Hand-over after the visit to the vocational college group

They teach process automation and want a table-top training station for filling bulk material. It conveys jars, fills them with granulate, puts lids on, and fills cups on a scale at a second doser. Students program it, watch it and upset it. We expect 20 stations a year.

**What it handles**
- Plastic granulate, 2 to 3 mm. Two stores of at least 2 litres, each loaded with up to 1.5 kg.
- Clear jars, 40 mm across and 60 high, with push-on lids 42 across and 7 high that need about 10 N. Up to 2 kg on the conveyor, at 90 mm/s or more.
- Up to 50 ml a jar within 25 s, by a dose the program can count.
- Badly filled jars leave the line unaided; room for at least three.
- Lid handling carries up to 0.1 kg.
- Paper cups, 80 across the rim, 59 at the base, 131 high. Filled by weight up to 0.3 kg, within 5 g.

**Where it stands**
- Classroom, 15 to 35 °C. Bench bay 1250 long and 500 deep, with a shelf 950 above.
- Two people carry it: 30 kg at most.
- 24 V from the bench supply, 60 W at most. Air at 5 bar through a G1/8 male fitting on their hose.
- Programmed from a PC by USB.
- Teachers want to move the units about without drilling.

**Safety**
- Hands will be close. Reach distances to ISO 13857 wherever something can cut or crush.
- Emergency stop to ISO 13850. Releasing the button must not restart anything.

**Money**
- Works cost of 6,000 euros at most, with no tooling that 20 a year can't repay.

The designer's answer:

The grain and the hands decide most of this. A grain of 3 mm bridges in a narrow passage and jams in a closing gap, and a student's finger goes wherever the grain goes. I set a rule: where grain falls by its weight, no bore is under six grains wide and no main slot under five. Moving edges stay more than a grain apart, or one of them is soft.

**A base that can be rearranged**

A 12 mm aluminium plate of 1100 x 450 weighs 1.1 x 0.45 x 0.012 x 2700 = 16 kg, over half the allowance, and each new layout needs new holes. I take three hollow extruded boards, 150 wide and 32 thick, with T-slots along the belt, 25 mm apart. Posts of 20, 25 and 30 mm machine profile stand on round feet. A channel 1.5 deep in each foot squares its post. The wide feet, under handler, lid chute and scale, are slotted to move 5 mm each way across the belt.

The left doser with its grain is about 4 kg and hangs 116 mm from its post: 40 N x 0.116 m = 4.6 N m. The foot would tip over its rim; the screw 63 mm from there needs 4.6 / 0.063 = 73 N at most. The M6 screw under the post, 10 mm from its edge, takes 460 N, far below its preload.

**Conveyor**

The worst drag is 2 kg of jars held back while the belt runs under them. With friction of 0.4 above and 0.3 below, that is 14 N, or 0.29 N m on a 40 mm roller. A 1.5 N m worm gearmotor at 50 rpm has ample reserve, and the worm holds without a brake. The belt's mid-plane runs at 20.4 mm radius: 5.24 rad/s x 20.4 = 107 mm/s.

A driven end roller would be simpler, but it would put gear case and motor beside the belt's end, just where students lift jars off. The drive goes under the beam, with two 24 mm snub rollers to wrap the belt round it and a bent guard round all three. The belt is spliced in place, so a change takes off only the guard.

The belt slides on an HDPE strip, 876 long. It grows 876 x 0.00017 x 20 = 3 mm over the room's range, so it is held near the infeed end only, with 12 mm of beam beyond its free end.

Rails of 8 mm rod leave a lane of 42 for the 40 mm jar. Two air-driven fingers with slanted prongs stop a jar and steer it against the rear rail, so that it stands in a known place.

**Counting grain into a jar**

A timed gate is cheap, but its dose changes with the grain and with the valve's speed. A screw can be counted. With a flight of 19 on a core of 8, a lead of 16 and a land of 3, it sweeps 233 mm² x 13 mm = 3 ml a turn. Fifty millilitres take 17 turns, 17 s at 60 rpm. A close-fitting screw would shear grains, so this one runs 3.5 clear of its 26 mm tube. The price is some slip, and the dose must be calibrated by weighing.

The auger is sintered nylon, since a flight cut from solid is dear at 20 a year. Driven straight by the shaft's one flat, the nylon would see over 50 MPa at the 1.2 N m limit; a steel hexagon of 16 brings that under 3 MPa.

Past the flight the core swells to 11, which leaves a slot of 7.5 with the flight 22 from the spout's rim. ISO 13857 asks 20 there. Above, a clear grid with 19 mm holes is bonded in the open hopper. ISO 13857 asks 120 there, and the butterfly valve under the hopper is nearer than the auger: a grid 136 above the auger would be only 59 from the valve's edge. So it sits 80 higher, 139 from that edge. In the hopper's shallow taper a disc 0.3 too narrow sinks 4 mm, and still keeps 135. This hopper comes off only with a key.

A butterfly valve shuts the grain off. Open, it leaves 15 mm beside its 8 mm spindle, five grains. Its disc is 3 mm rubber, so a caught grain bends it.

**Filling by weight**

A second screw would repeat the lesson and still dribble at the end. I use a rocking acetal rotor with an elbow duct of 20 mm, tipped 61 degrees by a rack and a 28-tooth pinion. Its inlet always stays open by about 20, so no grain is nipped there. Only a 20 N spring shuts the outlet: 20 N x 14 mm = 0.28 N m, or 13 N at the rim, against a rubber lip. From below, a finger in the outlet tube's 36 mm mouth must stay 120 from the rotor. A tube of 94 would leave 101; this one is 114 long and leaves 121, and its set screw needs a key. Four hexagon screws free the rotor with its whole drive for cleaning. The cup stands on a 3 kg load cell with an overload stop under it.

**Rejects and lids**

A straight arm at 180 degrees a second would throw an open jar: 50 mm out it moves at 157 mm/s. An involute on a base circle of 16.5 mm pushes evenly at 52 mm/s, with 0.35 N m / 16.5 mm = 21 N. Half a turn moves the face 52 mm, through a gap in the rear rail and onto a tray.

Lids slide down a 40 degree chute to a nest 100 mm behind the jar. Electric axes could stop anywhere, but end stops suffice here, and over the belt the jar itself halts the lift. The cost aim settles it: two 10 mm air cylinders, each between two 8 mm rods, in identical guide blocks. At 5 bar they push with 39 N. The lift goes down at 2 bar, 16 N, which should seat the lid and is kinder to a hand. Slack of 0.06 in bushes spanning 42 puts the carriage off by 0.06 x 160 / 42 = 0.23 mm at full reach. The lift's own slack adds to that; jar and lid catch 1.6.

**Making, wiring and building it**

At this volume nothing gets its own mould. Profiles are sawn and tapped, brackets laser-cut and bent, small bodies milled or turned. The box shells are sintered nylon, and the hoppers are bought mouldings. Motors, cylinders, solenoid valves, sensors and ball bearings are catalogue parts.

Logic takes 0.2 A, sensors 0.25, coils 0.3 and motors with safety coils 1.7: 2.45 A, or 59 W. The interface board carries the USB port, inputs, outputs and scale amplifier. A second board drives the motors. The stop button drops a self-holding relay there, so the motors lose supply and a dump valve vents the air drives. While that relay is sound, only a separate start button brings them back. Leads and tubes run down the posts in clips and along a slotted duct behind the conveyor.

The deck comes first, then the conveyor, built on the bench. Deflector and stoppers follow, then the left doser, chute, handler, scale and right doser, each post before what it carries. Both dosers are built on the bench too. The units are aligned with a real jar and cup before tubes and leads go on.

**Check against the brief**

- Room: met. 1110 long over the end screws; 452 deep, as the stopper cylinders stand 2 mm over the front edge; under 845 high with the top cable.
- Mass: 24 kg by the unit budget, though it may come nearer 27. Met on paper, to be weighed.
- 60 W: 59 W on paper, to be measured with both new relays in. Air at 5 bar, G1/8, and USB: met.
- Stores: met, 2.4 l in the smaller. Both are carried for 1.5 kg, though light grain of 0.55 kg/l fills the smaller at 1.3 kg.
- Conveyor: met, 107 mm/s with 2 kg.
- 50 ml in 25 s: 17 s if the screw runs full; to be tested.
- Three rejects: met, the tray is four jars long. Telling a bad jar isn't shown: the screw's encoder notes a stall, but nothing measures the fill. A level sensor before the deflector must be worked out.
- Lids: 16 N against 10 leaves 6 for friction in seals and bushes, to be measured; if they take more, the lift needs over 2 bar. 0.1 kg: met, the 26 mm suction cup needs only 1 N / 531 mm² = 0.02 bar of vacuum; alignment to be tested.
- Cup: it fits, with 24 mm under the outlet, and 0.3 kg is well within the cell. But 0.4 l of the light grain is only 0.22 kg; the college must say which grain is to reach 0.3. The 5 g are to be tested.
- 15 to 35 °C: met, 3 mm of growth against 12 free.
- Moving units without drilling: met. Units slide freely along the slots and, with an end strip off, move across them in steps of 25; only the wide feet adjust finely across the belt.
- ISO 13857: met at the auger, 22 against 20, and at the drive rollers, whose guard leaves a 3 mm slot 14 from the nip, where 2 is asked. Met at the butterfly, 139 from the grid, and at the rotor from below, 121 from the outlet tube's mouth, where 120 is asked at both. Missed at the rotor from above: the right hopper's lid lifts off by hand, and the rotor lies 20 behind the 34 mm throat, where 120 is asked too. That lid must open only with a key. Handler, stoppers and deflector are open and rely on low force, for the risk assessment to judge. It needs their pinch forces, up to 39 N, measured; where these can hurt, a clear guard must go in, at some cost in access.
- ISO 13850: missed. Release restarts nothing while the relay is sound, but the circuit has a single relay, and one welded contact could restart the motors on release. Two force-guided relays in series must replace it, both proved open before a start. Their circuit and board have to be worked out: the second coil must fit into the last watt, and the pair may need a larger controller case. The safety level is then still to be assessed.
- Cost: not costed, so the 6,000 euros aren't shown; the parts list must be priced before release. Air slides, shared guide parts, stock profiles and mould-free shells serve it.

Two weak spots remain. The chute and nest hold only three lids. The butterfly's screw heads narrow one side of its passage locally to about 10 mm, under five grains. Flatter heads would gain only 1 to 2 mm, so bridging there needs a trial with 3 mm grain; if it bridges, the valve needs a wider bore.

The model that follows still has the single relay. The pair must be in before a first station is built, and the pinch forces measured on that one before any goes to students.

design.py (build123d, millimetres) builds the pieces and their assembly, and ends with product, the parts list, where each made piece names the folder of its shop programs. Its other words: bodies: what moves as one, the first standing still; joins: how the copies of a body hold; joints: a tree, each at 0 in the pose drawn; stops: copies that meet at the end of a range; couples: gears, screws, belts and cables; cables: drawn only; order: each copy with the way it comes from, and how far; show: about six seconds of the product at work; bends: pressed aside as the other moves; carries: the load of its use; yearly: how many are made in a year; spec: the ratings, loads, sizes and flows of such a product; drives: what moves each axis; tools: tool points with their payload. Part 1 of 5:

FILE: design.py
"""Bulk-material filling training station: a conveyor, two dosers, a lid handler and a scale on a slotted deck."""
import math
from collections import defaultdict
from functools import cache

from build123d import *


# ---- Threads and fits
PITCH = {3: 0.5, 4: 0.7, 5: 0.8, 6: 1.0, 8: 1.25, 12: 1.25, 16: 1.5}
SENSOR_PITCH = {5: 0.5, 8: 1, 12: 1, 18: 1}  # barrels to IEC 60947-5-2
CLEAR = {3: 3.4, 4: 4.5, 5: 5.5, 6: 6.6}
SUNK_HEAD = 2.24  # ISO 10642: head over shank
LEAD = 0.5  # lead-in chamfer
EDGE_BREAK = 0.4  # on cut edges that a hand meets, where the piece is too long to be tumbled
TIGHT, SLIP, EASY, BEARING_FIT = 0.04, 0.06, 0.2, 0.009  # on the diameter: pressed, sliding, dropped in; a bearing's ring that turns is so tight, the other so loose
THIN, THICK, BEND_R = 3, 5, 4  # the two sheet gauges, and the thin one's bend radius

# ---- Deck; x runs along the belt from its middle, y from its front edge to the rear
DECK_L, BOARD_W, BOARD_T, BOARDS, BOARD_WALL = 1100, 150, 32, 3, 1.5
DECK_W = BOARDS * BOARD_W  # rear edge
PAD_D, PAD_H = 20, 8  # rubber feet
DECK = PAD_H + BOARD_T
SLOT_PITCH, END_STRIP_R = 25, 2
PORT_Y, PORT_Z, PORT_TAP = 37.5, 12, 12  # screw ports in the boards
# T-slots: mouth, lip, width, depth of the straight part, depth, and the screw that they take
WIDE_SLOT, NARROW_SLOT = (6.2, 2.2, 12, 6.2, 8, 5), (5.2, 1.8, 9.4, 3.6, 5.8, 4)
CORE_D, CORE_TAP, NUT_SINK = 5, 18, 0.2


def slot(k):
    return SLOT_PITCH * (k + 0.5)


# ---- Posts: section, x, y, top
FOOT_D, FOOT_T, FOOT_HOLES, CAP_T = 72, 6, 27, 3
FOOT_SEAT = 1.5  # a channel in the foot squares its post and keeps it from turning
FOOT_PLAY = 0.3  # the channel is so much wider than the post, whose section is extruded to 0.15 each way
FOOT_TRIM = 5  # the wide feet are slotted so far each way across the belt: the handler is set over the jar, then the lid nest under the handler
FILL_X, LID_X, STOPPER_OFFSET = -290, 160, 30  # where a jar is filled and lidded
STOPPER_POST = (20, None, slot(1), 221)
HOPPER_POST = (20, -406, slot(12), 372)
TRAY_POST = (20, -91, slot(10), 228)
CHUTE_POST = (30, 55, slot(13), 324)
HANDLER_POST = (30, LID_X + 38, slot(12), 313)
COLUMN = (25, 340, slot(15), 775)
CUP_X, CUP_Y = 416, 325
SCALE_POST = (30, CUP_X, slot(11), 128)

# ---- Conveyor
BELT_Y, BEAM_Z, BEAM, BEAM_X, BEAM_L = 150, 133, 40, -444, 888  # the beam leaves the right idler 10 to slacken the belt and 7 to tighten it
IDLER_X, IDLER_D, ROLLER_W, BELT_W, BELT_T = 476, 44, 39, 38, 0.8
CROWN, CROWN_L = 0.6, 12  # idlers and drive roller fall off toward their ends, which centres the belt
BELT_TOP = BEAM_Z + IDLER_D / 2 + BELT_T
IDLER_BEARING, DRIVE_BEARING, ROTOR_BEARING = (8, 22, 7), (12, 24, 6), (10, 19, 5)  # 608, 6901, 6800
END_T, END_R, END_REACH, TAKE_UP_L, TAKE_UP_HOLES = 6, 10, 23, 88, (-58, -45)
DRIVE_X, DRIVE_Z, DRIVE_D = 266, 84, 40
SNUB_D, SNUB_X, SNUB_PIN, SNUB_PIN_L = 24, 32, 6, 50  # 30 belt thicknesses
SNUB_Z = BEAM_Z - IDLER_D / 2 - BELT_T - SNUB_D / 2
CHEEK_W, CHEEK_T, CHEEK_LOW, CHEEK_HOLES, END_FLOAT = 92, 8, 26, 25, 0.25
GUARD_TOP = 107  # 3 under the belt
MOTOR_HOLES, MOTOR_TILT, MOTOR_GAP, MOTOR_CASE, WORM_OFFSET = ((-29, -8), (0, 28), (29, 4)), 26, 14, 30, 24
DRIVE_STUB, DRIVE_FLAT, SHAFT_TAP = 28, 5, 10
STAND_XS, STAND_W = (-262, 185), 30
RAIL_D, RAIL_OFFSET, RAIL_Z, RAIL_END, RAIL_GAP = 8, 25, 181, 494, (-84, -8)  # cold-drawn rod, yield 400
RAIL_CAP_L, RAIL_CAP_STEM, RAIL_CAP_HOLE = 6, 7, 5  # the caps plug into the rails and are flush with them, so that the lane is 42 wide from end to end
HOLDER_XS, HOLDER_W, HOLDER_HEAD, RAIL_TAP, RAIL_BORE = (-401, -116, 87, 372), 16, (-14.5, -5.5), 5.3, RAIL_D + 0.1
TENSION_X, STRIP_L = 400, BEAM_L - 12
STRIP_NUT_X, STRIP_NOTCH = 30, 12.5  # a slot nut lies in a notch of the strip's foot near the infeed end; the far end is free to grow
DUCT_X0, DUCT_L, DUCT_Y, DUCT_W, DUCT_H, DUCT_PITCH = -473, 650, 175, 40, 48, 10
EARTH_X, EARTH_W, EARTH_H, EARTH_STUD, EARTH_SPARE, LUG_T = -185, 28, 58, 42, 22, 0.8
EYE_X, EYE_RISE = -153, 12
EYE_XS = (FILL_X, EYE_X, LID_X)  # a sensor sees the jar at the spout, before the deflector and under the handler
END_EYE_X = 440  # another, under the rear rail, halts the belt until the finished jar is lifted off, 36 before the idler's axis
JAR_X, JAR_D, JAR_H, LID_D, LID_H = -160, 40, 60, 42, 7
JAR_Y = BELT_Y + RAIL_OFFSET - (RAIL_D + JAR_D) / 2  # a jar that leans on the rear rail

# ---- Air cylinders to ISO 6432, bore 10: nose M12 x 1.25, rod M4, ports M5
NOSE_D, NOSE_L, CYL_D, CYL_L, ROD_TIP, ROD_ENGAGED, PORT_IN = 12, 12, 15, 46, 28, 8, 6
STOPPER_STROKE, TRAVERSE_STROKE, LIFT_STROKE = 25, 100, 60
REED_NOSE, REED_TAIL = 4, 14  # from a switch's sensing point, which is set on the piston's middle

# ---- Stoppers and deflector
STOPPER_Y, STOPPER_Z, STOPPER_H, STOPPER_PIN, STOPPER_GUIDE = 69, 168, 28, -15, 6.2
FINGER_T, FINGER_BASE, FINGER_REACH, FINGER_W, FINGER_HEEL, FINGER_SLANT = 10, 12, 38, 8, STOPPER_PIN - 11, 20
GATE_X, GATE_Y, GATE_SWING, GATE_PLATE, GATE_LOW = -60, 111, 180, 44, 72
GATE_BASE_R, GATE_REST, GATE_ARM_W = 16.5, 17, 8  # the arm seen from above: its base circle, and its face's distance from the spindle at rest
REJECT_X = -38  # the belt's encoder halts a reject here, within 3; the arm drags it upstream, and takes it through the gap from 8 to either side
GATE_DRIVE_TOP, GATE_DRIVE_H, GATE_BUSH_Z, GATE_ARM_Z, GATE_ARM_T = 119, 44, 142, 162, 10
GATE_DRIVE_HOLES, GATE_HOLES, GATE_BUSH_HOLES = ((-9, 82), (9, 110)), 15.5, 8
TRAY_W, TRAY_L, TRAY_H, TRAY_HOLES = 70, 170, 52, (22, 40)  # its walls are flush with the rails' gap; it is four jars long

# ---- Screw doser; heights from the screw's axis
SCREW_Z, ARM_Z, ARM_L, ARM = 250, 333, 130, 20
BODY_HALF = 25
SCREW_Y = HOPPER_POST[2] - ARM / 2 - THICK - BODY_HALF
SCREW_BODY_W, SCREW_BODY_Z, SCREW_BODY_HOLES = 48, (-28, 27), (18, 20)
TUBE_D, TUBE_BORE, TUBE_L, TUBE_SEAT, SPOUT_D = 32, 26, 130, 12, 20
AUGER_D, AUGER_CORE, AUGER_LEAD, AUGER_LAND, AUGER_FLIGHT = 19, 8, 16, 3, 100  # 3 ml a turn; it runs 3.5 clear of the bore, so that no grain is nipped
AUGER_L, AUGER_HUB, AUGER_NOSE, AUGER_JOURNAL, AUGER_SOCKET, PRINT_PLAY = 172, 15, 13, 8, 11.5, 0.3
AUGER_BARRIER = 11  # past the flight the core leaves a slot of 7.5, which keeps a finger in the spout 22 from it: ISO 13857 asks 20 behind 8
MOTOR_SHAFT, HEX_AF, HEX_L, HEX_SCREW_Z = 8, 16, 11, 6  # a steel hexagon on the motor's shaft drives the nylon auger, with 3 MPa at a stall
DUST_D, DUST_SEAT, DUST_KNOB_Z = 20, 13, -20
SIEVE_D, SIEVE_PITCH, SIEVE_HOLES = 1.5, 2.5, 5  # dust falls into the cup, and the auger stays shut in when that is off
NECK_D, NECK_H, NECK_SPIGOT, NECK_BORE = 47, 21, 34, 24
VALVE_W, VALVE_H, VALVE_HOLES = 56, 52, (20, 56)
FLAP_Z, FLAP_T, FLAP_PLAY, FLAP_HOLES, SPINDLE_D, STEM_D = 68, 3, 0.6, 9, 8, 14  # a rubber butterfly, which bends round a grain or a finger
F03, SQUARE, ACTUATOR_GAP, ACTUATOR_L = 36, 9, 30, 32  # ISO 5211 F03: square 9, and four M5 on 36 tapped in the actuator
STEM_PLAY = 0.8  # the spindle's shoulder stands clear of the actuator's hub, so that the spindle floats
BRACKET_H, BRACKET_Y, BRACKET_HOLES = 38, -18, 10
SCREW_MOTOR_AT, SCREW_MOTOR_D, SCREW_MOTOR_HOLES, PILOT_D = (14, 6), 60, ((33, -10), (33, 22)), 27
HANGER_HOLES, GUSSET, GUSSET_HOLE = (-54, -18, 16), 28, 18  # the hanger's screws straddle the doser
VALVE_Z = SCREW_BODY_Z[1] + NECK_H

# ---- Hoppers
GRAIN = 3  # the largest; where it runs by its weight, no bore is under six grains wide, and no slot under five
SPIGOT_D, SPIGOT_L, SPIGOT_GROOVE, HOPPER_BORE = 44, 15, 8, 38
HOPPER_THROAT, GROOVE_W, GROOVE_R = 34, 5.4, 19.5  # screws seat on their heads, and stand 1.9 deep in the spigot's groove, 0.5 clear of its floor
KNOB_SPACER = 12
GRID_Z, GRID_HOLE, GRID_PITCH = 126, 19, 23  # a clear grid in the open hopper stands 139 from the butterfly's edge, and further from the auger: ISO 13857 asks 120 behind 20
CONE_D, CONE_H, HOPPER_WALL, RIM_T = 124, 33, 3, 4
TALL_HOPPER, SHORT_HOPPER = (140, 210, 168), (130, 190, 156)  # mouth, barrel's height, rim
FILL_LEVELS = (39, 52)
COVER_H, PROBE_D, HANDLE_X, HANDLE_W, LID_TAB = 14, 18, 30, 34, 8

# ---- Rotor doser; sizes from the rotor's centre
ROTOR_Z, ROTOR_TURN = 464, -25
HOUSING_W, HOUSING_HALF, HOUSING_Z, HOUSING_HOLES, HOUSING_INLET = 60, 28, (-39, 41), 22, 32
ROTOR_D, ROTOR_FRONT, ROTOR_BACK, ROTOR_LEGS, LEG_D, LEG_DEPTH = 44, 25, 20, (-45, -20, 85), 20, 28  # elbow duct with a flared inlet
WINDOW_W, WINDOW_Z, WINDOW_R, WINDOW_FLOOR, WINDOW_HOLES = 28, (-21, 5), 3.5, 10, 20  # takes away the edge that the duct would shut against
WIPER_ANGLE, WIPER_T, WIPER_L, WIPER_PRESS, WIPER_FACE = 119, 1.5, 13, 0.15, 26  # the rubber lip that stands in its place
ROTOR_SOCKET, ROTOR_SHAFT_L, ROTOR_PIN = 12, 91, 4
COLLAR_D, COLLAR_T = 12.6, 1  # rotor and pinion bear on the inner rings with these
FLANGE_D, FLANGE_T, FLANGE_PCD, QUILL_D, QUILL_L = 60, 6, 52, 26, 44
SHOULDER_D, SHOULDER_T, CASE_SCREW_PCD, CASE_SCREW_SINK = 54, 8, 44, 7  # the gear case is screwed on the quill's shoulder, so that nothing squeezes the bearing in its spigot
CASE_U, CASE_Y, CASE_T, CASE_HALF = (-35, 34), -62, 30, 30
MODULE, TEETH, FACE, BACKLASH = 1, 28, 10, 0.1
PINION_HUB, PINION_HUB_D, PINION_BORE = 8, 20, ROTOR_BEARING[0]
RACK_D, RACK_U, RACK_Y, RACK_Z, RACK_GAPS, RACK_TAP = 12, 18, -78, (-9, 28), 10, 7
RACK_STROKE = 15
ROTOR_SWING = math.degrees(2 * RACK_STROKE / (MODULE * TEETH))
CASE_COVER_HOLES = ((-29, -23), (-29, 23), (0, -24), (0, 24))
RACK_CYL_HOLES, RACK_CYL_H = ((10, 10), (-10, -10)), 46
OUTLET_D, OUTLET_WALL, OUTLET_L, OUTLET_SEAT = 40, 2, 114, 10  # its mouth is 121 from the rotor: ISO 13857 asks 120 behind 36
WING_TOP, WING_HOLES = 527, (450, 512)
CUP_Z, CUP_H, CUP_RIM, CUP_BASE, PAN_D = 166, 131, 80, 59, 148
CELL_L, CELL, CELL_HOLES, CELL_SPAN, CELL_PLATE_T, CELL_PAD = 85, 13, 7.5, 60, 8, 4
CUP_EYE_Z, CLIP_ZS, POST_CLIP_ZS, CLIP_RISE = 240, (272, 402, 558, 705), (72, 150), 10
HANDLER_CLIP_Z, CHUTE_CLIP_Z = 280, 290

# ---- Lid handler and chute
GUIDE_W, GUIDE_FRONT, GUIDE_BACK, GUIDE_L, GUIDE_PITCH, GUIDE_ROD = 54, 10, 18, 40, 18, 8
BUSH_D, BUSH_L, YOKE_T, YOKE_GAP, ROD_SPARE = 13, 12, 14, 8, 65
ROD_SEAT, BUSH_BORE = GUIDE_ROD - 0.03, GUIDE_ROD + 0.08  # pressing in closes a bush by 0.02
LIFT_Y, LIFT_Z, TRAVERSE_Z, RISER_HOLES = JAR_Y + TRAVERSE_STROKE, 312, 345, (270, 298)
EJECTOR_HOLES = ((-39, -13), (-39, 3))
SUCKER_STEM, SUCKER_H, SUCKER_GIVE = 15, 18, 2  # the cup gives so much, then its holder's nose presses the lid home
NEST_Z, CHUTE_TURN, CHUTE_SLOPE, CHUTE_L, CHUTE_W, BED_T = 192, -52, 40, 104, 43, 8  # the lift's stroke squeezes the cup 2 onto the lid
NEST_X, NEST_HOLES, BED_HOLES, CHUTE_POST_HOLES = (-22, 32), (-12, 16), (22, 84), (48, 66)

# ---- Interface box, motor controller, stop box, air panel
BOX_AT, BOX_W, BOX_H, BOX_D, BOX_SPLIT, SHELL = (228, 582), 155, 120, 36, 17.6, 2.5
PCB_T, IO_PCB, BOX_SCREWS, BOX_MOUNT = 1.6, (146, 111), (67, 49), 42
DISPLAY_AT, DISPLAY, KEY_X, KEY_YS, KEY_D = (-19, 21), (52, 34), 17, (9, 21, 33), 6
LAMP_XS, LAMP_PITCH, LAMP_YS, LAMPS = (-50, 6), 6, (-18, -27), 8  # inputs on the left, outputs on the right
PIPE_D, PIPE_L = 2.8, 16.5  # a light pipe brings each lamp to the front, from 0.8 above it
SOCKETS = ((-28, -1, 26), (32, -1, 15), (-30, 1, 9))  # x, lower or upper edge, D-sub poles
DSUB_W, DSUB_H, DSUB_PEGS = {9: 31, 15: 39, 26: 39}, 12.6, {9: (12.5, 9.5), 15: (16.65, 9.5), 26: (16.65, 11.3)}  # IEC 60807-3; board locks: to the side, and behind the flange
USB_X, USB_W, USB_H, USB_L, USB_PEGS = 0, 12, 11, 16, (6, 10.3)  # USB type B
BACK_PLATE_H, BACK_PLATE_RISE, BACK_PLATE_HOLES = 50, 15, 16
DRIVER_AT, DRIVER_W, DRIVER_D, DRIVER_H, DRIVER_CAP, DRIVER_PCB = (425, 72), 44, 48, 65, 15, (41, 72)
DRIVER_PCB_Y, DRIVER_KNOB_Z, DRIVER_FEET, KNOB_SOCKET = 36, 28, 13, 10
DRIVER_LEAD, KNOB_PADS, START_AT, START_D, START_PADS = 4, (15, 4), (-13.5, 52), 8, (-13.5, 2.5)
POLE_PITCH, HEADER_W, HEADER_H, PLUG_OUT = 3.81, 7.25, 9.2, 10  # pluggable terminal blocks MCV 1,5 and MC 1,5
PIN_ROW, PLUG_T = 3, 11.1  # socket and plug are flush so far below their pins; the plug's screws stand out above
STOP_AT, STOP_W, STOP_D, STOP_BASE, STOP_H, STOP_SCREWS = (508, slot(2)), 80, 72, 13, 58, (33, 29)
STOP_HOLE, STOP_GLAND, STOP_TRAVEL, STOP_ROOF = 22.5, (-13, 26), 4, 4
PANEL_X, PANEL_Z, PANEL_HOLES = (-52, 66), (112, 196), (122, 142)
MANIFOLD_AT, MANIFOLD_HOLES, VALVES, REGULATOR_AT, REGULATOR_HOLES = (26, 174), 34, 6, (-35, 168), 12
DUMP_AT, DUMP_HOLES, DUMP_T, DUMP_PORTS = (55, 145), 11, 21, 6  # behind the panel
TERMINAL_X, TERMINAL_Y, TERMINALS, TERMINAL_HALF = -275, slot(10), 14, 22
LEVELS = [13.2 + 4.4 * k for k in range(7)]  # layers of tubes and leads in the duct
TERMINAL_TIERS = (LEVELS[2], LEVELS[5])
FUSED_WAYS = ((1, "Fuse 1 A"), (8, "Fuse 1 A"), (11, "Fuse 3 A"))  # the feeds of the sensors, the input trunk and the motor controller

X, Y, Z = Vector(1, 0, 0), Vector(0, 1, 0), Vector(0, 0, 1)
BASE = (Align.CENTER, Align.CENTER, Align.MIN)
TOP = (Align.CENTER, Align.CENTER, Align.MAX)
SIDES = (-1, 1)


# ======== Features that many pieces share

def on(at, way=Z, across=None):
    """A place whose z points along way."""
    return Plane(at, x_dir=across, z_dir=way).location


def polar(r, angle):
    return r * math.cos(math.radians(angle)), r * math.sin(math.radians(angle))


def corners(x, y):
    return [(i * x, j * y) for i in SIDES for j in SIDES]


def block(xs, ys, zs, mode=Mode.ADD):
    with Locations((min(xs), min(ys), min(zs))):
        Box(abs(xs[1] - xs[0]), abs(ys[1] - ys[0]), abs(zs[1] - zs[0]), align=Align.MIN, mode=mode)


def boss(at, way, d, length):
    with Locations(on(at, way)):
        Cylinder(d / 2, length, align=BASE)


def hole(at, way, d, depth, lead=0.0):
    """A hole into the face that looks along way, with a 45 degree mouth."""
    with Locations(on(at, way)):
        Cylinder(d / 2, depth, align=TOP, mode=Mode.SUBTRACT)
        if lead:
            Cone(d / 2, d / 2 + lead, lead, align=TOP, mode=Mode.SUBTRACT)


def tapped(at, way, d, depth):
    """A blind thread, and the core hole that runs on below it."""
    hole(at, way, d, depth)
    hole(at, way, d - PITCH[d], depth + 2 * PITCH[d])


def sunk(at, way, d, depth):
    hole(at, way, CLEAR[d], depth, (SUNK_HEAD * d - CLEAR[d]) / 2)


def outline(points):
    """A face through points; a third number rounds that corner, a negative one chamfers it."""
    with BuildSketch() as sketch:
        Polygon(*[p[:2] for p in points], align=None)
        for x, y, size in (p for p in points if len(p) > 2):
            corner = sketch.vertices().sort_by_distance((x, y, 0))[0]
            fillet(corner, size) if size > 0 else chamfer(corner, -size)
    face = sketch.face()
    return face if face.normal_at().Z > 0 else -face


def turned(points):
    """Revolves (diameter, z) points about z."""
    revolve(Plane.XZ * outline([(p[0] / 2, *p[1:]) for p in points]), Axis.Z)


def strip(points, t, r):
    """The section of sheet that is bent along a centre line."""
    line = [Vector(p) for p in points]
    ways = [(b - a).normalized() for a, b in zip(line, line[1:])]
    flanks = {-1: [], 1: []}
    for p, u, v in zip(line, ways[:1] + ways, ways + ways[-1:]):
        mitre, turn = Z.cross(u + v) / (1 + u.dot(v)) * t / 2, u.cross(v).Z
        for side, flank in flanks.items():
            q = p + mitre * side
            flank.append((q.X, q.Y, r if turn * side > 0 else r + t) if abs(turn) > 0.01 else (q.X, q.Y))
    return outline(flanks[-1] + flanks[1][::-1])


def front_view(face, y0, y1, mode=Mode.ADD):
    """Extrudes an (x, z) outline from y0 to y1."""
    extrude(Plane.XZ.offset(-y0) * face, y1 - y0, dir=Y, mode=mode)


def side_view(face, x0, x1, mode=Mode.ADD):
    """Extrudes a (y, z) outline from x0 to x1."""
    extrude(Plane.YZ.offset(x0) * face, x1 - x0, dir=X, mode=mode)


def rounded(xs, ys, r):
    return outline([(xs[0], ys[0], r), (xs[1], ys[0], r), (xs[1], ys[1], r), (xs[0], ys[1], r)])


def t_slot(kind):
    """A slot in a face that lies on y = 0 and looks along +y."""
    mouth, lip, width, straight, depth, _ = kind
    half = [(mouth / 2, 1), (mouth / 2, -lip), (width / 2, -lip), (width / 2, -straight), (width / 2 - depth + straight, -depth)]
    return outline(half + [(-x, y) for x, y in half[::-1]])


def slot_of(size):
    return WIDE_SLOT if size >= 30 else NARROW_SLOT


@cache
def profile(size):
    """A square machine profile with four slots and a core hole."""
    half = size / 2
    voids = {30: [(7.8, 13.2), (13.2, 13.2), (13.2, 7.8), (7.8, 7.8)], 25: [(6.4, 10.8), (10.8, 10.8), (10.8, 6.4), (6.4, 6.4)],
             40: [(1, 5), (1, 10.2), (5, 10.2), (7.8, 13), (7.8, 18.2), (18.2, 18.2), (18.2, 7.8), (13, 7.8), (10.2, 5), (10.2, 1), (5, 1)]}
    with BuildSketch() as sketch:
        RectangleRounded(size, size, 1.5)
        Circle(CORE_D / 2, mode=Mode.SUBTRACT)
        for angle in range(0, 360, 90):
            add(Rot(0, 0, angle) * Pos(0, half) * t_slot(slot_of(size)), mode=Mode.SUBTRACT)
            if size in voids:
                add(Rot(0, 0, angle) * outline([(*p, 0.6) for p in voids[size]]), mode=Mode.SUBTRACT)
    return sketch.face()


# ======== Deck and posts

@cache
def board_section():
    half, wall = BOARD_W / 2, BOARD_WALL
    mouth, lip, width, straight, depth, _ = WIDE_SLOT
    slots = [(slot(k) - half, BOARD_T) for k in range(BOARD_W // SLOT_PITCH)]
    with BuildSketch() as room:
        add(outline([(wall - half, wall), (half - wall, wall), (half - wall, BOARD_T - lip), (wall - half, BOARD_T - lip)]))
        with Locations(*slots):
            Rectangle(width + 2 * wall, 2 * (depth + wall), mode=Mode.SUBTRACT)
        for side in SIDES:
            with Locations((side * half, BOARD_T / 2 - 1)):
                Rectangle(2 * (depth + wall), width + 2 * wall, mode=Mode.SUBTRACT)
            with Locations((side * half, BOARD_T)):
                Rectangle(SLOT_PITCH, BOARD_T, mode=Mode.SUBTRACT)
            with Locations((side * PORT_Y, PORT_Z)):
                Rectangle(wall, 2 * BOARD_T, mode=Mode.SUBTRACT)
                Circle(4.5, mode=Mode.SUBTRACT)
    with BuildSketch() as sketch:
        add(rounded((-half, half), (0, BOARD_T), 1.5))
        add(room.sketch, mode=Mode.SUBTRACT)
        with Locations(*slots):
            add(t_slot(WIDE_SLOT), mode=Mode.SUBTRACT)
        for side in SIDES:
            add(Pos(side * half, BOARD_T / 2 - 1) * Rot(0, 0, -90 * side) * t_slot(WIDE_SLOT), mode=Mode.SUBTRACT)
            with Locations((side * PORT_Y, PORT_Z)):
                Circle((5 - PITCH[5]) / 2, mode=Mode.SUBTRACT)
    return sketch.face()


def make_deck_board():
    end = DECK_L / 2 - THIN
    with BuildPart() as part:
        side_view(board_section(), -end, end)
        for way, side in corners(1, 1):
            hole((way * end, side * PORT_Y, PORT_Z), X * way, 5, PORT_TAP)
    return part.part


PORTS = [(k - (BOARDS - 1) / 2) * BOARD_W + side * PORT_Y for k in range(BOARDS) for side in SIDES]


def end_strip_blank():
    with BuildPart() as part:
        extrude(rounded((-DECK_W / 2, DECK_W / 2), (0, BOARD_T), END_STRIP_R), THIN)
        for y in PORTS:
            hole((y, PORT_Z, THIN), Z, CLEAR[5], THIN)
    return part.part


def make_end_strip():
    with BuildPart() as part:
        add(end_strip_blank())
        chamfer([edge for face in part.faces().filter_by(Axis.Z) for edge in face.outer_wire().edges()], EDGE_BREAK)
    return part.part


def post(size, length):
    with BuildPart() as part:
        extrude(profile(size), length, dir=Z)
        hole((0, 0, 0), -Z, 6, CORE_TAP)
    return part.part


def post_length(row):
    return row[3] - DECK - FOOT_T + FOOT_SEAT


def make_stopper_post():
    return post(STOPPER_POST[0], post_length(STOPPER_POST))


def make_hopper_post():
    return post(HOPPER_POST[0], post_length(HOPPER_POST))


def make_tray_post():
    return post(TRAY_POST[0], post_length(TRAY_POST))


def make_chute_post():
    return post(CHUTE_POST[0], post_length(CHUTE_POST))


def make_handler_post():
    return post(HANDLER_POST[0], post_length(HANDLER_POST))


def make_column():
    return post(COLUMN[0], post_length(COLUMN))


def make_scale_post():
    with BuildPart() as part:
        add(post(SCALE_POST[0], post_length(SCALE_POST)))
        hole((0, 0, post_length(SCALE_POST)), Z, 6, CORE_TAP)
    return part.part


def make_hopper_arm():
    with BuildPart() as part:
        extrude(profile(ARM), ARM_L, dir=Z)
    return part.part


def foot(size):
    half = (size + FOOT_PLAY) / 2
    with BuildPart() as part:
        turned([(0, 0), (FOOT_D, 0, -LEAD), (FOOT_D, FOOT_T, -2), (0, FOOT_T)])
        block((-half, half), (-FOOT_D, FOOT_D), (FOOT_T - FOOT_SEAT, FOOT_T), Mode.SUBTRACT)
        sunk((0, 0, 0), -Z, 6, FOOT_T)
        if FEET[size] == "Wide foot":
            with BuildSketch(), Locations((-FOOT_HOLES, 0), (FOOT_HOLES, 0)):
                SlotCenterToCenter(2 * FOOT_TRIM, CLEAR[5], rotation=90)
            extrude(amount=FOOT_T, mode=Mode.SUBTRACT)
        else:
            for angle in (0, 45, 180, 225):  # the slanted pair is spare
                hole((*polar(FOOT_HOLES, angle), FOOT_T), Z, CLEAR[5], FOOT_T)
    return part.part


FEET = {20: "Foot", 25: "Column foot", 30: "Wide foot"}


def make_earth_bracket():
    with BuildPart() as part:
        side_view(strip([(-9, THIN / 2), (18, THIN / 2), (18, EARTH_H)], THIN, BEND_R), -EARTH_W / 2, EARTH_W / 2)
        hole((0, 0, THIN), Z, CLEAR[5], THIN)
        for z in (EARTH_SPARE, EARTH_STUD):
            hole((0, 18 - THIN / 2, z), -Y, CLEAR[5], THIN)
    return part.part


# ======== Conveyor

def make_beam():
    return post(BEAM, BEAM_L)


@cache
def slide_section():
    mouth, lip = WIDE_SLOT[:2]
    rise, neck, lip = (IDLER_D - BEAM) / 2, mouth / 2 - EASY, lip + EASY
    half = [(ROLLER_W / 2, rise, 0.5), (ROLLER_W / 2, 0), (neck, 0), (neck, -lip), (neck + 1, -lip), (neck + 1, -lip - 1.5), (1.4, -lip - 1.5), (1.4, 0)]
    return outline(half + [(-p[0], *p[1:]) for p in half[::-1]])


def make_slide_strip():
    with BuildPart() as part:
        side_view(slide_section(), 0, STRIP_L)
        block((STRIP_NUT_X - STRIP_NOTCH / 2, STRIP_NUT_X + STRIP_NOTCH / 2), (-ROLLER_W / 2, ROLLER_W / 2), (-WIDE_SLOT[4], 0), Mode.SUBTRACT)
        hole((STRIP_NUT_X, 0, 0), -Z, CLEAR[5], (IDLER_D - BEAM) / 2)
    return part.part


def make_stand():
    reach, top = (BEAM + THIN) / 2, BEAM_Z - DECK + 9
    with BuildPart() as part:
        side_view(strip([(1, THIN / 2), (reach, THIN / 2), (reach, top)], THIN, THIN), -STAND_W / 2, STAND_W / 2)
        hole((0, BEAM / 2 + THIN, BEAM_Z - DECK), Y, CLEAR[5], THIN)
        hole((0, SLOT_PITCH / 2, THIN), Z, CLEAR[5], THIN)
    return part.part


def make_idler_fork():
    back, half = IDLER_X + BEAM_X, BEAM / 2
    with BuildPart() as part:
        front_view(outline([(back, -half), (back, half), (-END_REACH, half, END_R), (-END_REACH, -half, END_R)]), -half - END_T, half + END_T)
        extrude(Pos(0, 0, -half) * rounded((-2 * END_REACH, back - END_T), (-half, half), 5.5), BEAM, mode=Mode.SUBTRACT)
        sunk((back - END_T, 0, 0), -X, 6, END_T)
        for side in SIDES:
            hole((0, side * (half + END_T), 0), Y * side, CLEAR[5], END_T)
    return part.part


def make_take_up_plate():
    back, half = END_REACH - TAKE_UP_L, BEAM / 2
    with BuildPart() as part:
        extrude(outline([(back, -half, 2), (END_REACH, -half, END_R), (END_REACH, half, END_R), (back, half, 2)]), THICK)
        for x in (0, *TAKE_UP_HOLES):
            hole((x, 0, THICK), Z, CLEAR[5], THICK)
    return part.part


def make_tension_block():
    with BuildPart() as part:
        extrude(rounded((-6, 6), (-8, 16), 2), 6)
        hole((0, 0, 6), Z, CLEAR[5], 6)
        hole((6, 10, 3), X, 3, 12)
    return part.part


def crowned(d):
    half = ROLLER_W / 2
    return [(d - CROWN, -half, -LEAD), (d, CROWN_L - half), (d, half - CROWN_L), (d - CROWN, half, -LEAD)]


def make_idler():
    _, seat, width = IDLER_BEARING
    half, bore, seat = ROLLER_W / 2, seat - 3, seat - BEARING_FIT
    with BuildPart() as part:
        turned([*crowned(IDLER_D), (seat, half, -LEAD), (seat, half - width), (bore, half - width), (bore, width - half), (seat, width - half), (seat, -half, -LEAD)])
    return part.part


def make_idler_shaft():
    d, _, width = IDLER_BEARING
    d, half, shoulder = d - BEARING_FIT, BEAM / 2, ROLLER_W / 2 - width - 0.05
    with BuildPart() as part:
        turned([(0, -half), (d, -half, -0.3), (d, -shoulder), (d + 3, -shoulder), (d + 3, shoulder), (d, shoulder), (d, half, -0.3), (0, half)])
        for side in SIDES:
            tapped((0, 0, side * half), Z * side, 5, SHAFT_TAP)
    return part.part


def make_drive_cheek():
    """Lies with its inner face on z = 0; y is up."""
    _, seat, width = DRIVE_BEARING
    rise = BEAM_Z - DRIVE_Z
    with BuildPart() as part:
        extrude(rounded((-CHEEK_W / 2, CHEEK_W / 2), (-CHEEK_LOW, rise + 12), 8), CHEEK_T)
        hole((0, 0, 0), -Z, seat + BEARING_FIT, width + END_FLOAT, LEAD)
        hole((0, 0, 0), -Z, seat - 4, CHEEK_T)
        for side in SIDES:
            hole((side * SNUB_X, SNUB_Z - DRIVE_Z, 0), -Z, SNUB_PIN + 0.1, (SNUB_PIN_L - BEAM) / 2 + EASY, 0.3)
            hole((side * CHEEK_HOLES, rise, CHEEK_T), Z, CLEAR[5], CHEEK_T)
            hole((side * CHEEK_HOLES, rise, CHEEK_T), Z, 10, CHEEK_T - THICK)
            tapped((side * CHEEK_W / 2, 0, CHEEK_T / 2), X * side, 4, 6)
        for x, y in MOTOR_HOLES:
            hole((x, y, CHEEK_T), Z, 5, CHEEK_T)
    return part.part


def make_drive_roller():
    d, _, width = DRIVE_BEARING
    d, slim, half, shoulder = d + BEARING_FIT, d - 0.03, ROLLER_W / 2, BEAM / 2
    stub, tip = shoulder + CHEEK_T, shoulder + CHEEK_T + DRIVE_STUB
    with BuildPart() as part:
        turned([(0, -shoulder - width), (d, -shoulder - width, -LEAD), (d, -shoulder), (d + 3, -shoulder), (d + 3, -half), *crowned(DRIVE_D),
                (d + 3, half), (d + 3, shoulder), (d, shoulder), (d, shoulder + width), (slim, shoulder + width + 1), (slim, tip, -LEAD), (0, tip)])
        block((DRIVE_FLAT, d), (-d, d), (stub + 1, stub + 13), Mode.SUBTRACT)
    return part.part


def make_snub_roller():
    half = BEAM / 2 - 0.3
    with BuildPart() as part:
        turned([(SNUB_PIN + 0.1, -half, -0.3), (SNUB_D, -half, -LEAD), (SNUB_D, half, -LEAD), (SNUB_PIN + 0.1, half, -0.3)])
    return part.part


def make_nip_guard():
    """Shuts in the drive's rollers from below and from both ends. Its underside is z = 0."""
    reach, axis, half = (CHEEK_W + THIN) / 2, CHEEK_LOW + THIN, BEAM / 2 + CHEEK_T
    top = axis + GUARD_TOP - DRIVE_Z
    with BuildPart() as part:
        front_view(strip([(-reach, top), (-reach, THIN / 2), (reach, THIN / 2), (reach, top)], THIN, BEND_R), -half - 2, half + 2)
        for end, side in corners(1, 1):
            hole((end * (CHEEK_W / 2 + THIN), side * (half - CHEEK_T / 2), axis), X * end, CLEAR[4], THIN)
    return part.part


def belt_face(grow):
    """What the belt's inner face encloses, grown by so much; a negative radius is a roller outside the loop."""
    wheels = [(Vector(x, z), r + grow) for x, z, r in ((IDLER_X, BEAM_Z, IDLER_D / 2), (-IDLER_X, BEAM_Z, IDLER_D / 2), (DRIVE_X - SNUB_X, SNUB_Z, -SNUB_D / 2 - BELT_T),
                                                       (DRIVE_X, DRIVE_Z, DRIVE_D / 2), (DRIVE_X + SNUB_X, SNUB_Z, -SNUB_D / 2 - BELT_T))]
    runs = []
    for (a, ra), (b, rb) in zip(wheels, wheels[1:] + wheels[:1]):
        out = (b - a).normalized().rotate(Axis.Z, -math.degrees(math.acos((ra - rb) / (b - a).length)))
        runs.append((a + out * ra, b + out * rb))
    with BuildSketch() as sketch:
        with BuildLine():
            for (start, end), (onward, _) in zip(runs, runs[1:] + runs[:1]):
                Line(start, end)
                TangentArc(end, onward, tangent=end - start)
        make_face()
    return sketch.face()


def make_belt():
    with BuildPart() as part:
        front_view(belt_face(BELT_T), -BELT_W / 2, BELT_W / 2)
        front_view(belt_face(0), -BELT_W / 2, BELT_W / 2, Mode.SUBTRACT)
    return part.part


def make_rail_holder():
    """Its back lies on the beam at y = 0, its screw at z = 0. It is cranked away from the lane below the belt, so that a jar touches only the rail in its open seat."""
    y, z, (outer, inner) = BEAM / 2 - RAIL_OFFSET, RAIL_Z - BEAM_Z, HOLDER_HEAD
    with BuildPart() as part:
        side_view(outline([(0, -8), (0, 17), (inner, 17 - inner, 6), (inner, z + 6.5), (outer, z + 6.5, 2), (outer, 18, 2), (-THICK, 9, 6), (-THICK, -8)]), -HOLDER_W / 2, HOLDER_W / 2)
        hole((HOLDER_W / 2, y, z), X, RAIL_D, HOLDER_W)
        hole((0, -THICK, 0), -Y, CLEAR[5], THICK)
        hole((0, outer, z), -Y, CLEAR[3], y - outer)
    return part.part


RAILS = {"Front rail": (-RAIL_END, RAIL_END), "Entry rail": (-RAIL_END, RAIL_GAP[0]), "Exit rail": (RAIL_GAP[1], RAIL_END)}


def holders_of(piece):
    start, end = RAILS[piece]
    return [x for x in HOLDER_XS if start < x < end]


def rail(piece):
    """The holders' screws come from +x, and pull it into their seats."""
    start, end = RAILS[piece]
    with BuildPart() as part:
        Cylinder(RAIL_D / 2, end - start, align=BASE)
        for x in holders_of(piece):
            tapped((RAIL_D / 2, 0, x - start), X, 3, RAIL_TAP)
        for z, way in ((0, -Z), (end - start, Z)):
            hole((0, 0, z), way, RAIL_CAP_HOLE, RAIL_CAP_STEM + 1, LEAD)
            with Locations(on(Z * z - way * (RAIL_CAP_STEM + 1), -way)):  # the drill's point
                Cone(RAIL_CAP_HOLE / 2, 0, 0.3 * RAIL_CAP_HOLE, align=BASE, mode=Mode.SUBTRACT)
    return part.part


def make_eye_clamp():
    """Grips a rail, which runs along x through its origin."""
    with BuildPart() as part:
        side_view(outline([(2.5, -7), (2.5, EYE_RISE + 7), (-11, EYE_RISE + 7, 2), (-11, -7, 2)]), -15, 15)
        hole((15, 0, 0), X, RAIL_BORE, 30, LEAD)
        hole((-8, -11, 0), -Y, 4, 11)
        hole((0, -11, EYE_RISE), -Y, 8, 13.5)
    return part.part


# ======== Stoppers, deflector and reject tray

def make_stopper_bracket():
    """The cylinder's shoulder is the origin, and its rod points along +y."""
    face, front = STOPPER_OFFSET - STOPPER_POST[0] / 2, STOPPER_POST[2] - STOPPER_Y - 10
    with BuildPart() as part:
        plan = outline([(face, front), (face, NOSE_L, 2), (STOPPER_PIN - 8, NOSE_L, 2), (STOPPER_PIN - 8, 0, 2), (face - THICK, 0, 5.5), (face - THICK, front)])
        extrude(Pos(0, 0, -STOPPER_H / 2) * plan, STOPPER_H)
        hole((0, NOSE_L, 0), Y, NOSE_D, NOSE_L)
        hole((STOPPER_PIN, NOSE_L, 0), Y, STOPPER_GUIDE, NOSE_L, 0.3)
        for side in SIDES:
            hole((face - THICK, front + 10, side * 8), -X, CLEAR[4], THICK)
    return part.part


def make_stopper_finger():
    """Its slanted prong steers a jar against the rear rail, where it stands on the cylinder's axis."""
    touch = Vector(0, JAR_Y - STOPPER_Y - ROD_TIP + ROD_ENGAGED - STOPPER_STROKE) + Vector(polar(JAR_D / 2, -FINGER_SLANT))
    root, tip = (touch.X + (y - touch.Y) * math.tan(math.radians(FINGER_SLANT)) for y in (FINGER_BASE, FINGER_REACH))
    back = JAR_D / 2 + FINGER_W
    with BuildPart() as part:
        plan = outline([(FINGER_HEEL, 0, 2), (back, 0, 2), (back, FINGER_REACH, 2.5), (tip, FINGER_REACH, 2.5), (root, FINGER_BASE, 5.5), (FINGER_HEEL, FINGER_BASE, 2)])
        extrude(Pos(0, 0, -FINGER_T / 2) * plan, FINGER_T)
        hole((0, 0, 0), -Y, 4, FINGER_BASE)
        hole((STOPPER_PIN, 0, 0), -Y, 6, FINGER_BASE, 0.3)
        hole((FINGER_HEEL, FINGER_BASE / 2, 0), -X, 4, STOPPER_PIN - FINGER_HEEL)
    return part.part


def make_gate_plate():
    """y is the height over the floor; z = 0 lies on the beam."""
    with BuildPart() as part:
        extrude(rounded((-GATE_PLATE / 2, GATE_PLATE / 2), (GATE_LOW, BEAM_Z + BEAM / 2), 3), THICK)
        for side in SIDES:
            hole((side * GATE_HOLES, BEAM_Z, THICK), Z, CLEAR[5], THICK)
            sunk((side * GATE_BUSH_HOLES, GATE_BUSH_Z + 5, 0), -Z, 3, THICK)
        for x, z in GATE_DRIVE_HOLES:
            hole((x, z, THICK), Z, 4, THICK)
    return part.part


GATE_BACK = BELT_Y - BEAM / 2 - THICK - GATE_Y


def make_gate_bearing():
    with BuildPart() as part:
        extrude(outline([(-13, GATE_BACK), (-13, -8, 5), (13, -8, 5), (13, GATE_BACK)]), 10)
        hole((0, 0, 10), Z, 8, 10, LEAD)
        for side in SIDES:
            tapped((side * GATE_BUSH_HOLES, GATE_BACK, 5), Y, 3, 9)
    return part.part


def make_gate_spindle():
    top, d = GATE_ARM_Z + GATE_ARM_T - GATE_DRIVE_TOP - 2, 8 - SLIP
    with BuildPart() as part:
        turned([(0, 13), (6, 13), (6, 0, -0.3), (15, 0, -LEAD), (15, 18, -LEAD), (d, 18), (d, top, -LEAD), (0, top)])
        hole((-7.5, 0, 6), -X, 4, 7.5)
        block((-d, -3), (-d, d), (top - GATE_ARM_T, top), Mode.SUBTRACT)
    return part.part


def make_gate_arm():
    """Its face is an involute: in half a turn it pushes a jar across the belt, through the rail's gap and 9 clear of the lane."""
    half, left = GATE_ARM_W, -11

    def cam(angle, inset=0):
        return Vector(GATE_BASE_R, GATE_REST - inset + GATE_BASE_R * math.radians(angle)).rotate(Axis.Z, -angle)

    throat = cam(90, GATE_ARM_W)
    root = Vector(throat.X + throat.Y + half, -half)
    with BuildPart() as part:
        with BuildSketch() as sketch:
            with BuildLine():
                for angle in range(0, GATE_SWING, 30):
                    ThreePointArc(cam(angle), cam(angle + 15), cam(angle + 30))
                TangentArc(cam(GATE_SWING), cam(GATE_SWING, GATE_ARM_W), tangent=-X)
                ThreePointArc(cam(GATE_SWING, GATE_ARM_W), cam(135, GATE_ARM_W), throat)
                TangentArc(throat, root, tangent=Y)
                Polyline(root, (left, -half), (left, half), cam(0))
            make_face()
            fillet(sketch.vertices().filter_by_position(Axis.X, left - 0.1, left + 0.1), 4)
        extrude(amount=GATE_ARM_T, dir=Z)
        hole((0, 0, 0), -Z, 8, GATE_ARM_T, LEAD)
        hole((left, 0, GATE_ARM_T / 2), -X, 4, -left)
    return part.part


TRAY_Y = BELT_Y + BEAM / 2 + 1


def make_reject_tray():
    """Its open end is at y = 0, the underside of its floor at z = 0."""
    reach, t = (TRAY_W - THIN) / 2, THIN
    with BuildPart() as part:
        front_view(strip([(-reach, TRAY_H), (-reach, t / 2), (reach, t / 2), (reach, TRAY_H)], t, t), 0, TRAY_L)
        side_view(strip([(TRAY_L - 1, t / 2), (TRAY_L + 8, t / 2), (TRAY_L + 8, TRAY_H * 0.6)], t, t), 3 * t - TRAY_W / 2, TRAY_W / 2 - 3 * t)
        for side in SIDES:  # the walls start behind the rail
            block((side * (TRAY_W / 2 - 2 * t - 1), side * TRAY_W), (0, 12), (0, TRAY_H), Mode.SUBTRACT)
        for z in TRAY_HOLES:
            hole((t - TRAY_W / 2, TRAY_POST[2] - TRAY_Y, z), X, CLEAR[4], t)
            hole((TRAY_W / 2, TRAY_POST[2] - TRAY_Y, z), X, 7, t)  # for the driver
    return part.part


# ======== Screw doser; the origin is the screw's axis under the hopper

def make_hanger():
    """Lies with its front on z = THICK; y is up."""
    half, rise = SCREW_BODY_W / 2, ARM_Z - SCREW_Z
    with BuildSketch() as sketch:
        add(outline([(-half, SCREW_BODY_Z[0], 3), (half, SCREW_BODY_Z[0], 3), (half + 3, VALVE_Z, 6), (half + 3, rise + 10, 3), (HANGER_HOLES[0] - 8, rise + 10, 3),
                     (HANGER_HOLES[0] - 8, rise - 10, 3), (-half - 3, rise - 10, 4), (-half - 3, VALVE_Z, 6)]))
        with Locations(SCREW_MOTOR_AT):
            Circle(SCREW_MOTOR_D / 2 + 2)
    with BuildPart() as part:
        extrude(sketch.sketch, THICK, dir=Z)
        hole((0, 0, THICK), Z, PILOT_D, THICK)
        for x, y in [*corners(*SCREW_BODY_HOLES), *[(side * VALVE_HOLES[0], VALVE_HOLES[1]) for side in SIDES]]:
            sunk((x, y, 0), -Z, 4, THICK)
        for x in HANGER_HOLES:
            sunk((x, rise, THICK), Z, 4, THICK)
        for x, y in SCREW_MOTOR_HOLES:
            hole((x, y, THICK), Z, CLEAR[4], THICK)
    return part.part


def make_screw_housing():
    half, (low, high) = SCREW_BODY_W / 2, SCREW_BODY_Z
    with BuildPart() as part:
        front_view(outline([(-half, low, 3), (half, low, 3), (half, high), (-half, high)]), -BODY_HALF, BODY_HALF)
        hole((0, -BODY_HALF, 0), -Y, TUBE_BORE, 2 * BODY_HALF)
        hole((0, -BODY_HALF, 0), -Y, TUBE_D + 0.1, TUBE_SEAT, LEAD)
        hole((0, 0, high), Z, NECK_BORE, high)
        hole((0, 0, high), Z, NECK_SPIGOT, 4, LEAD)
        hole((0, 0, low), -Z, DUST_D, DUST_SEAT, LEAD)
        for k in range(SIEVE_HOLES):
            hole((0, (k - (SIEVE_HOLES - 1) / 2) * SIEVE_PITCH, low), -Z, SIEVE_D, -low)
        hole((half, TUBE_SEAT / 2 - BODY_HALF, 0), X, 4, half)
        for side in SIDES:
            hole((side * half, 0, DUST_KNOB_Z), X * side, 5, half)
        for x, z in corners(*SCREW_BODY_HOLES):
            tapped((x, BODY_HALF, z), Y, 4, 9)
    return part.part


def make_dust_cup():
    """Its collar meets the housing at z = 0."""
    d, groove, top = DUST_D - EASY, DUST_KNOB_Z - SCREW_BODY_Z[0], DUST_SEAT - EASY
    with BuildPart() as part:
        turned([(0, -26), (26, -26, -2), (26, 0), (d, 0), (d, groove - 3), (d - 3.8, groove - 3), (d - 3.8, groove + 3), (d, groove + 3), (d, top, -LEAD), (12, top), (12, -22), (0, -22)])
    return part.part


SPOUT = SCREW_Y - BODY_HALF + TUBE_SEAT - BELT_Y


def make_screw_tube():
    with BuildPart() as part:
        turned([(TUBE_BORE, 0), (TUBE_D, 0), (TUBE_D, TUBE_L), (TUBE_BORE, TUBE_L)])
        hole((0, -TUBE_D / 2, SPOUT), -Y, SPOUT_D, TUBE_D / 2)
        hole((0, TUBE_D / 2, TUBE_L - 4.5), Y, CLEAR[3], TUBE_D / 2)
    return part.part


def make_tube_cap():
    d = TUBE_BORE - EASY
    with BuildPart() as part:
        turned([(AUGER_JOURNAL, -9, -LEAD), (d, -9, -LEAD), (d, 0), (TUBE_D + 2, 0), (TUBE_D + 2, 5, -1.5), (AUGER_JOURNAL, 5, -2)])
        hole((0, d / 2, -4.5), Y, 3, d / 2)
    return part.part


def make_auger():
    """z runs from the hub's back toward the spout. The flight ends blunt, 22 short of the spout's rim."""
    hub, journal, start = TUBE_BORE - 2 * PRINT_PLAY, AUGER_JOURNAL - PRINT_PLAY, AUGER_HUB - 1
    end, corner = start + AUGER_FLIGHT + AUGER_LAND, (HEX_AF + PRINT_PLAY) / math.sqrt(3)
    blade = Plane.XZ * outline([(AUGER_CORE / 2 - 1, 0), (AUGER_D / 2, 0, 1), (AUGER_D / 2, AUGER_LAND, 1), (AUGER_CORE / 2 - 1, AUGER_LAND)])
    flight = [Pos(0, 0, start + z) * Rot(0, 0, 45) * sweep(blade, Helix(AUGER_LEAD, min(AUGER_LEAD, AUGER_FLIGHT - z), AUGER_D / 2), is_frenet=True)
              for z in range(0, AUGER_FLIGHT, AUGER_LEAD)]  # right-handed, one turn at a time
    with BuildPart() as part:
        turned([(0, 0), (hub, 0, -LEAD), (hub, AUGER_HUB), (AUGER_CORE, AUGER_HUB), (AUGER_CORE, end - 8), (AUGER_BARRIER, end - 1), (AUGER_BARRIER, AUGER_L - AUGER_NOSE),
                (journal, AUGER_L - AUGER_NOSE), (journal, AUGER_L, -1), (0, AUGER_L)])
        add(flight)
        with BuildSketch():
            RegularPolygon(corner, 6, rotation=30)
        extrude(amount=AUGER_SOCKET, mode=Mode.SUBTRACT)
        hole((0, 0, 0), -Z, 2 * corner - 3, 1.9, 1.9)
        hole((hub / 2, 0, HEX_SCREW_Z), X, CLEAR[4], hub / 2)  # the set screw's head stands in here, and keeps the auger on
    return part.part


def make_auger_driver():
    with BuildPart() as part:
        hexagon(HEX_AF, 0, HEX_L)
        hole((0, 0, 0), -Z, MOTOR_SHAFT, HEX_L, LEAD)
        hole((0, HEX_AF / 2, HEX_SCREW_Z), Y, 4, HEX_AF / 2)
    return part.part

def make_neck():
    low, high, top = NECK_SPIGOT - EASY, SPIGOT_D - EASY, NECK_H - 0.3
    with BuildPart() as part:
        turned([(NECK_BORE, -3.5), (low, -3.5, -LEAD), (low, 0), (NECK_D, 0, -LEAD), (NECK_D, top, -LEAD), (high, top), (high, top + 3.5, -LEAD), (HOPPER_BORE, top + 3.5), (NECK_BORE, 4)])
    return part.part


F03_HOLES = [polar(F03 / 2, angle) for angle in range(45, 360, 90)]


def make_valve_body():
    half, top = VALVE_W / 2, VALVE_Z + VALVE_H
    with BuildPart() as part:
        extrude(Pos(0, 0, VALVE_Z) * rounded((-half, half), (-BODY_HALF, BODY_HALF), 3), VALVE_H)
        hole((0, 0, top), Z, HOPPER_BORE, VALVE_H)
        hole((0, 0, top), Z, SPIGOT_D, SPIGOT_L, LEAD)
        hole((0, 0, VALVE_Z), -Z, SPIGOT_D, 4, LEAD)
        hole((0, -BODY_HALF, FLAP_Z), -Y, SPINDLE_D, 2 * BODY_HALF, LEAD)
        for side, rise in corners(1, BRACKET_HOLES):
            tapped((side * half, BRACKET_Y, FLAP_Z + rise), X * side, 4, 6)
        for side in SIDES:
            hole((side * half, 0, top - SPIGOT_GROOVE), X * side, 5, half)
            tapped((side * VALVE_HOLES[0], BODY_HALF, VALVE_HOLES[1]), Y, 4, 9)
    return part.part


def spindle_profile():
    d, shoulder, end = SPINDLE_D - SLIP, BODY_HALF + EASY, BODY_HALF + ACTUATOR_GAP + SQUARE
    return [(0, EASY - BODY_HALF), (d - 2 * LEAD, EASY - BODY_HALF), (d, EASY + LEAD - BODY_HALF), (d, shoulder), (STEM_D, shoulder), (STEM_D, end), (0, end)]


def make_valve_spindle():
    """Drawn shut: the flap lies on its flat, which looks along +y. The stem points along +z."""
    d, square, flat = STEM_D, BODY_HALF + ACTUATOR_GAP, (SQUARE - 0.1) / 2
    with BuildPart() as part:
        turned(spindle_profile())
        block((-d, d), (0, d), (-HOPPER_BORE / 2, HOPPER_BORE / 2), Mode.SUBTRACT)
        for side in SIDES:
            hole((0, 0, side * FLAP_HOLES), Y, 3, d)
            block((side * flat, side * d), (-d, d), (square - STEM_PLAY, square + SQUARE), Mode.SUBTRACT)
            block((-d, d), (side * flat, side * d), (square - STEM_PLAY, square + SQUARE), Mode.SUBTRACT)
    return part.part


def make_valve_flap():
    with BuildPart() as part:
        Cylinder((HOPPER_BORE - FLAP_PLAY) / 2, FLAP_T, align=BASE)
        for side in SIDES:
            hole((0, side * FLAP_HOLES, FLAP_T), Z, CLEAR[3], FLAP_T)
    return part.part


def make_actuator_bracket():
    """The actuator's flange lies on z = 0, and the legs reach along +z over the valve's sides."""
    reach, holes = (VALVE_W + THIN) / 2, ACTUATOR_GAP + BODY_HALF + BRACKET_Y
    with BuildPart() as part:
        front_view(strip([(-reach, holes + 6), (-reach, THIN / 2), (reach, THIN / 2), (reach, holes + 6)], THIN, BEND_R), -BRACKET_H / 2, BRACKET_H / 2)
        hole((0, 0, THIN), Z, STEM_D + 2, THIN)
        for x, y in F03_HOLES:
            hole((x, y, THIN), Z, CLEAR[5], THIN)
        for side, y in corners(1, BRACKET_HOLES):
            hole((side * (VALVE_W / 2 + THIN), y, holes), X * side, CLEAR[4], THIN)
    return part.part


# ======== Hoppers, moulded and bought; the origin is the shoulder over the spigot

FUNNEL = [(HOPPER_THROAT, 1), (92, 16.5), (CONE_D - 2 * HOPPER_WALL, CONE_H + 1)]


def hopper_shell(mouth, height, rim):
    d, low, top = SPIGOT_D - EASY, 0.5 - SPIGOT_L, CONE_H + height
    under, over = (side * GROOVE_W / 2 - SPIGOT_GROOVE for side in SIDES)
    with BuildPart() as part:
        turned([(HOPPER_THROAT, low), (d, low, -LEAD), (d, under), (2 * GROOVE_R, under, 0.4), (2 * GROOVE_R, over, 0.4), (d, over), (d, 0), (56, 0), (96, 13, 20), (CONE_D, CONE_H, 12),
                (mouth, top, 2), (rim, top, 1.5), (rim, top + RIM_T, 1.5), (mouth - 2 * HOPPER_WALL, top + RIM_T, 2), *FUNNEL[::-1]])
    return part.part


def make_hopper_grid():
    """Drops into the tall hopper's taper, and is bonded there."""
    (low, foot), (mouth, height, _) = FUNNEL[-1], TALL_HOPPER
    d = round(low + (mouth - 2 * HOPPER_WALL - low) * (GRID_Z - foot) / (CONE_H + height + RIM_T - foot) - 0.1, 1)
    with BuildPart() as part:
        Cylinder(d / 2, THICK, align=BASE)
        hole((0, 0, THICK), Z, GRID_HOLE, THICK)
        for r, start in ((1, 0), (2, 0), (math.sqrt(3), 30)):
            with PolarLocations(r * GRID_PITCH, 6, start):
                Cylinder(GRID_HOLE / 2, THICK, align=BASE, mode=Mode.SUBTRACT)
    return part.part
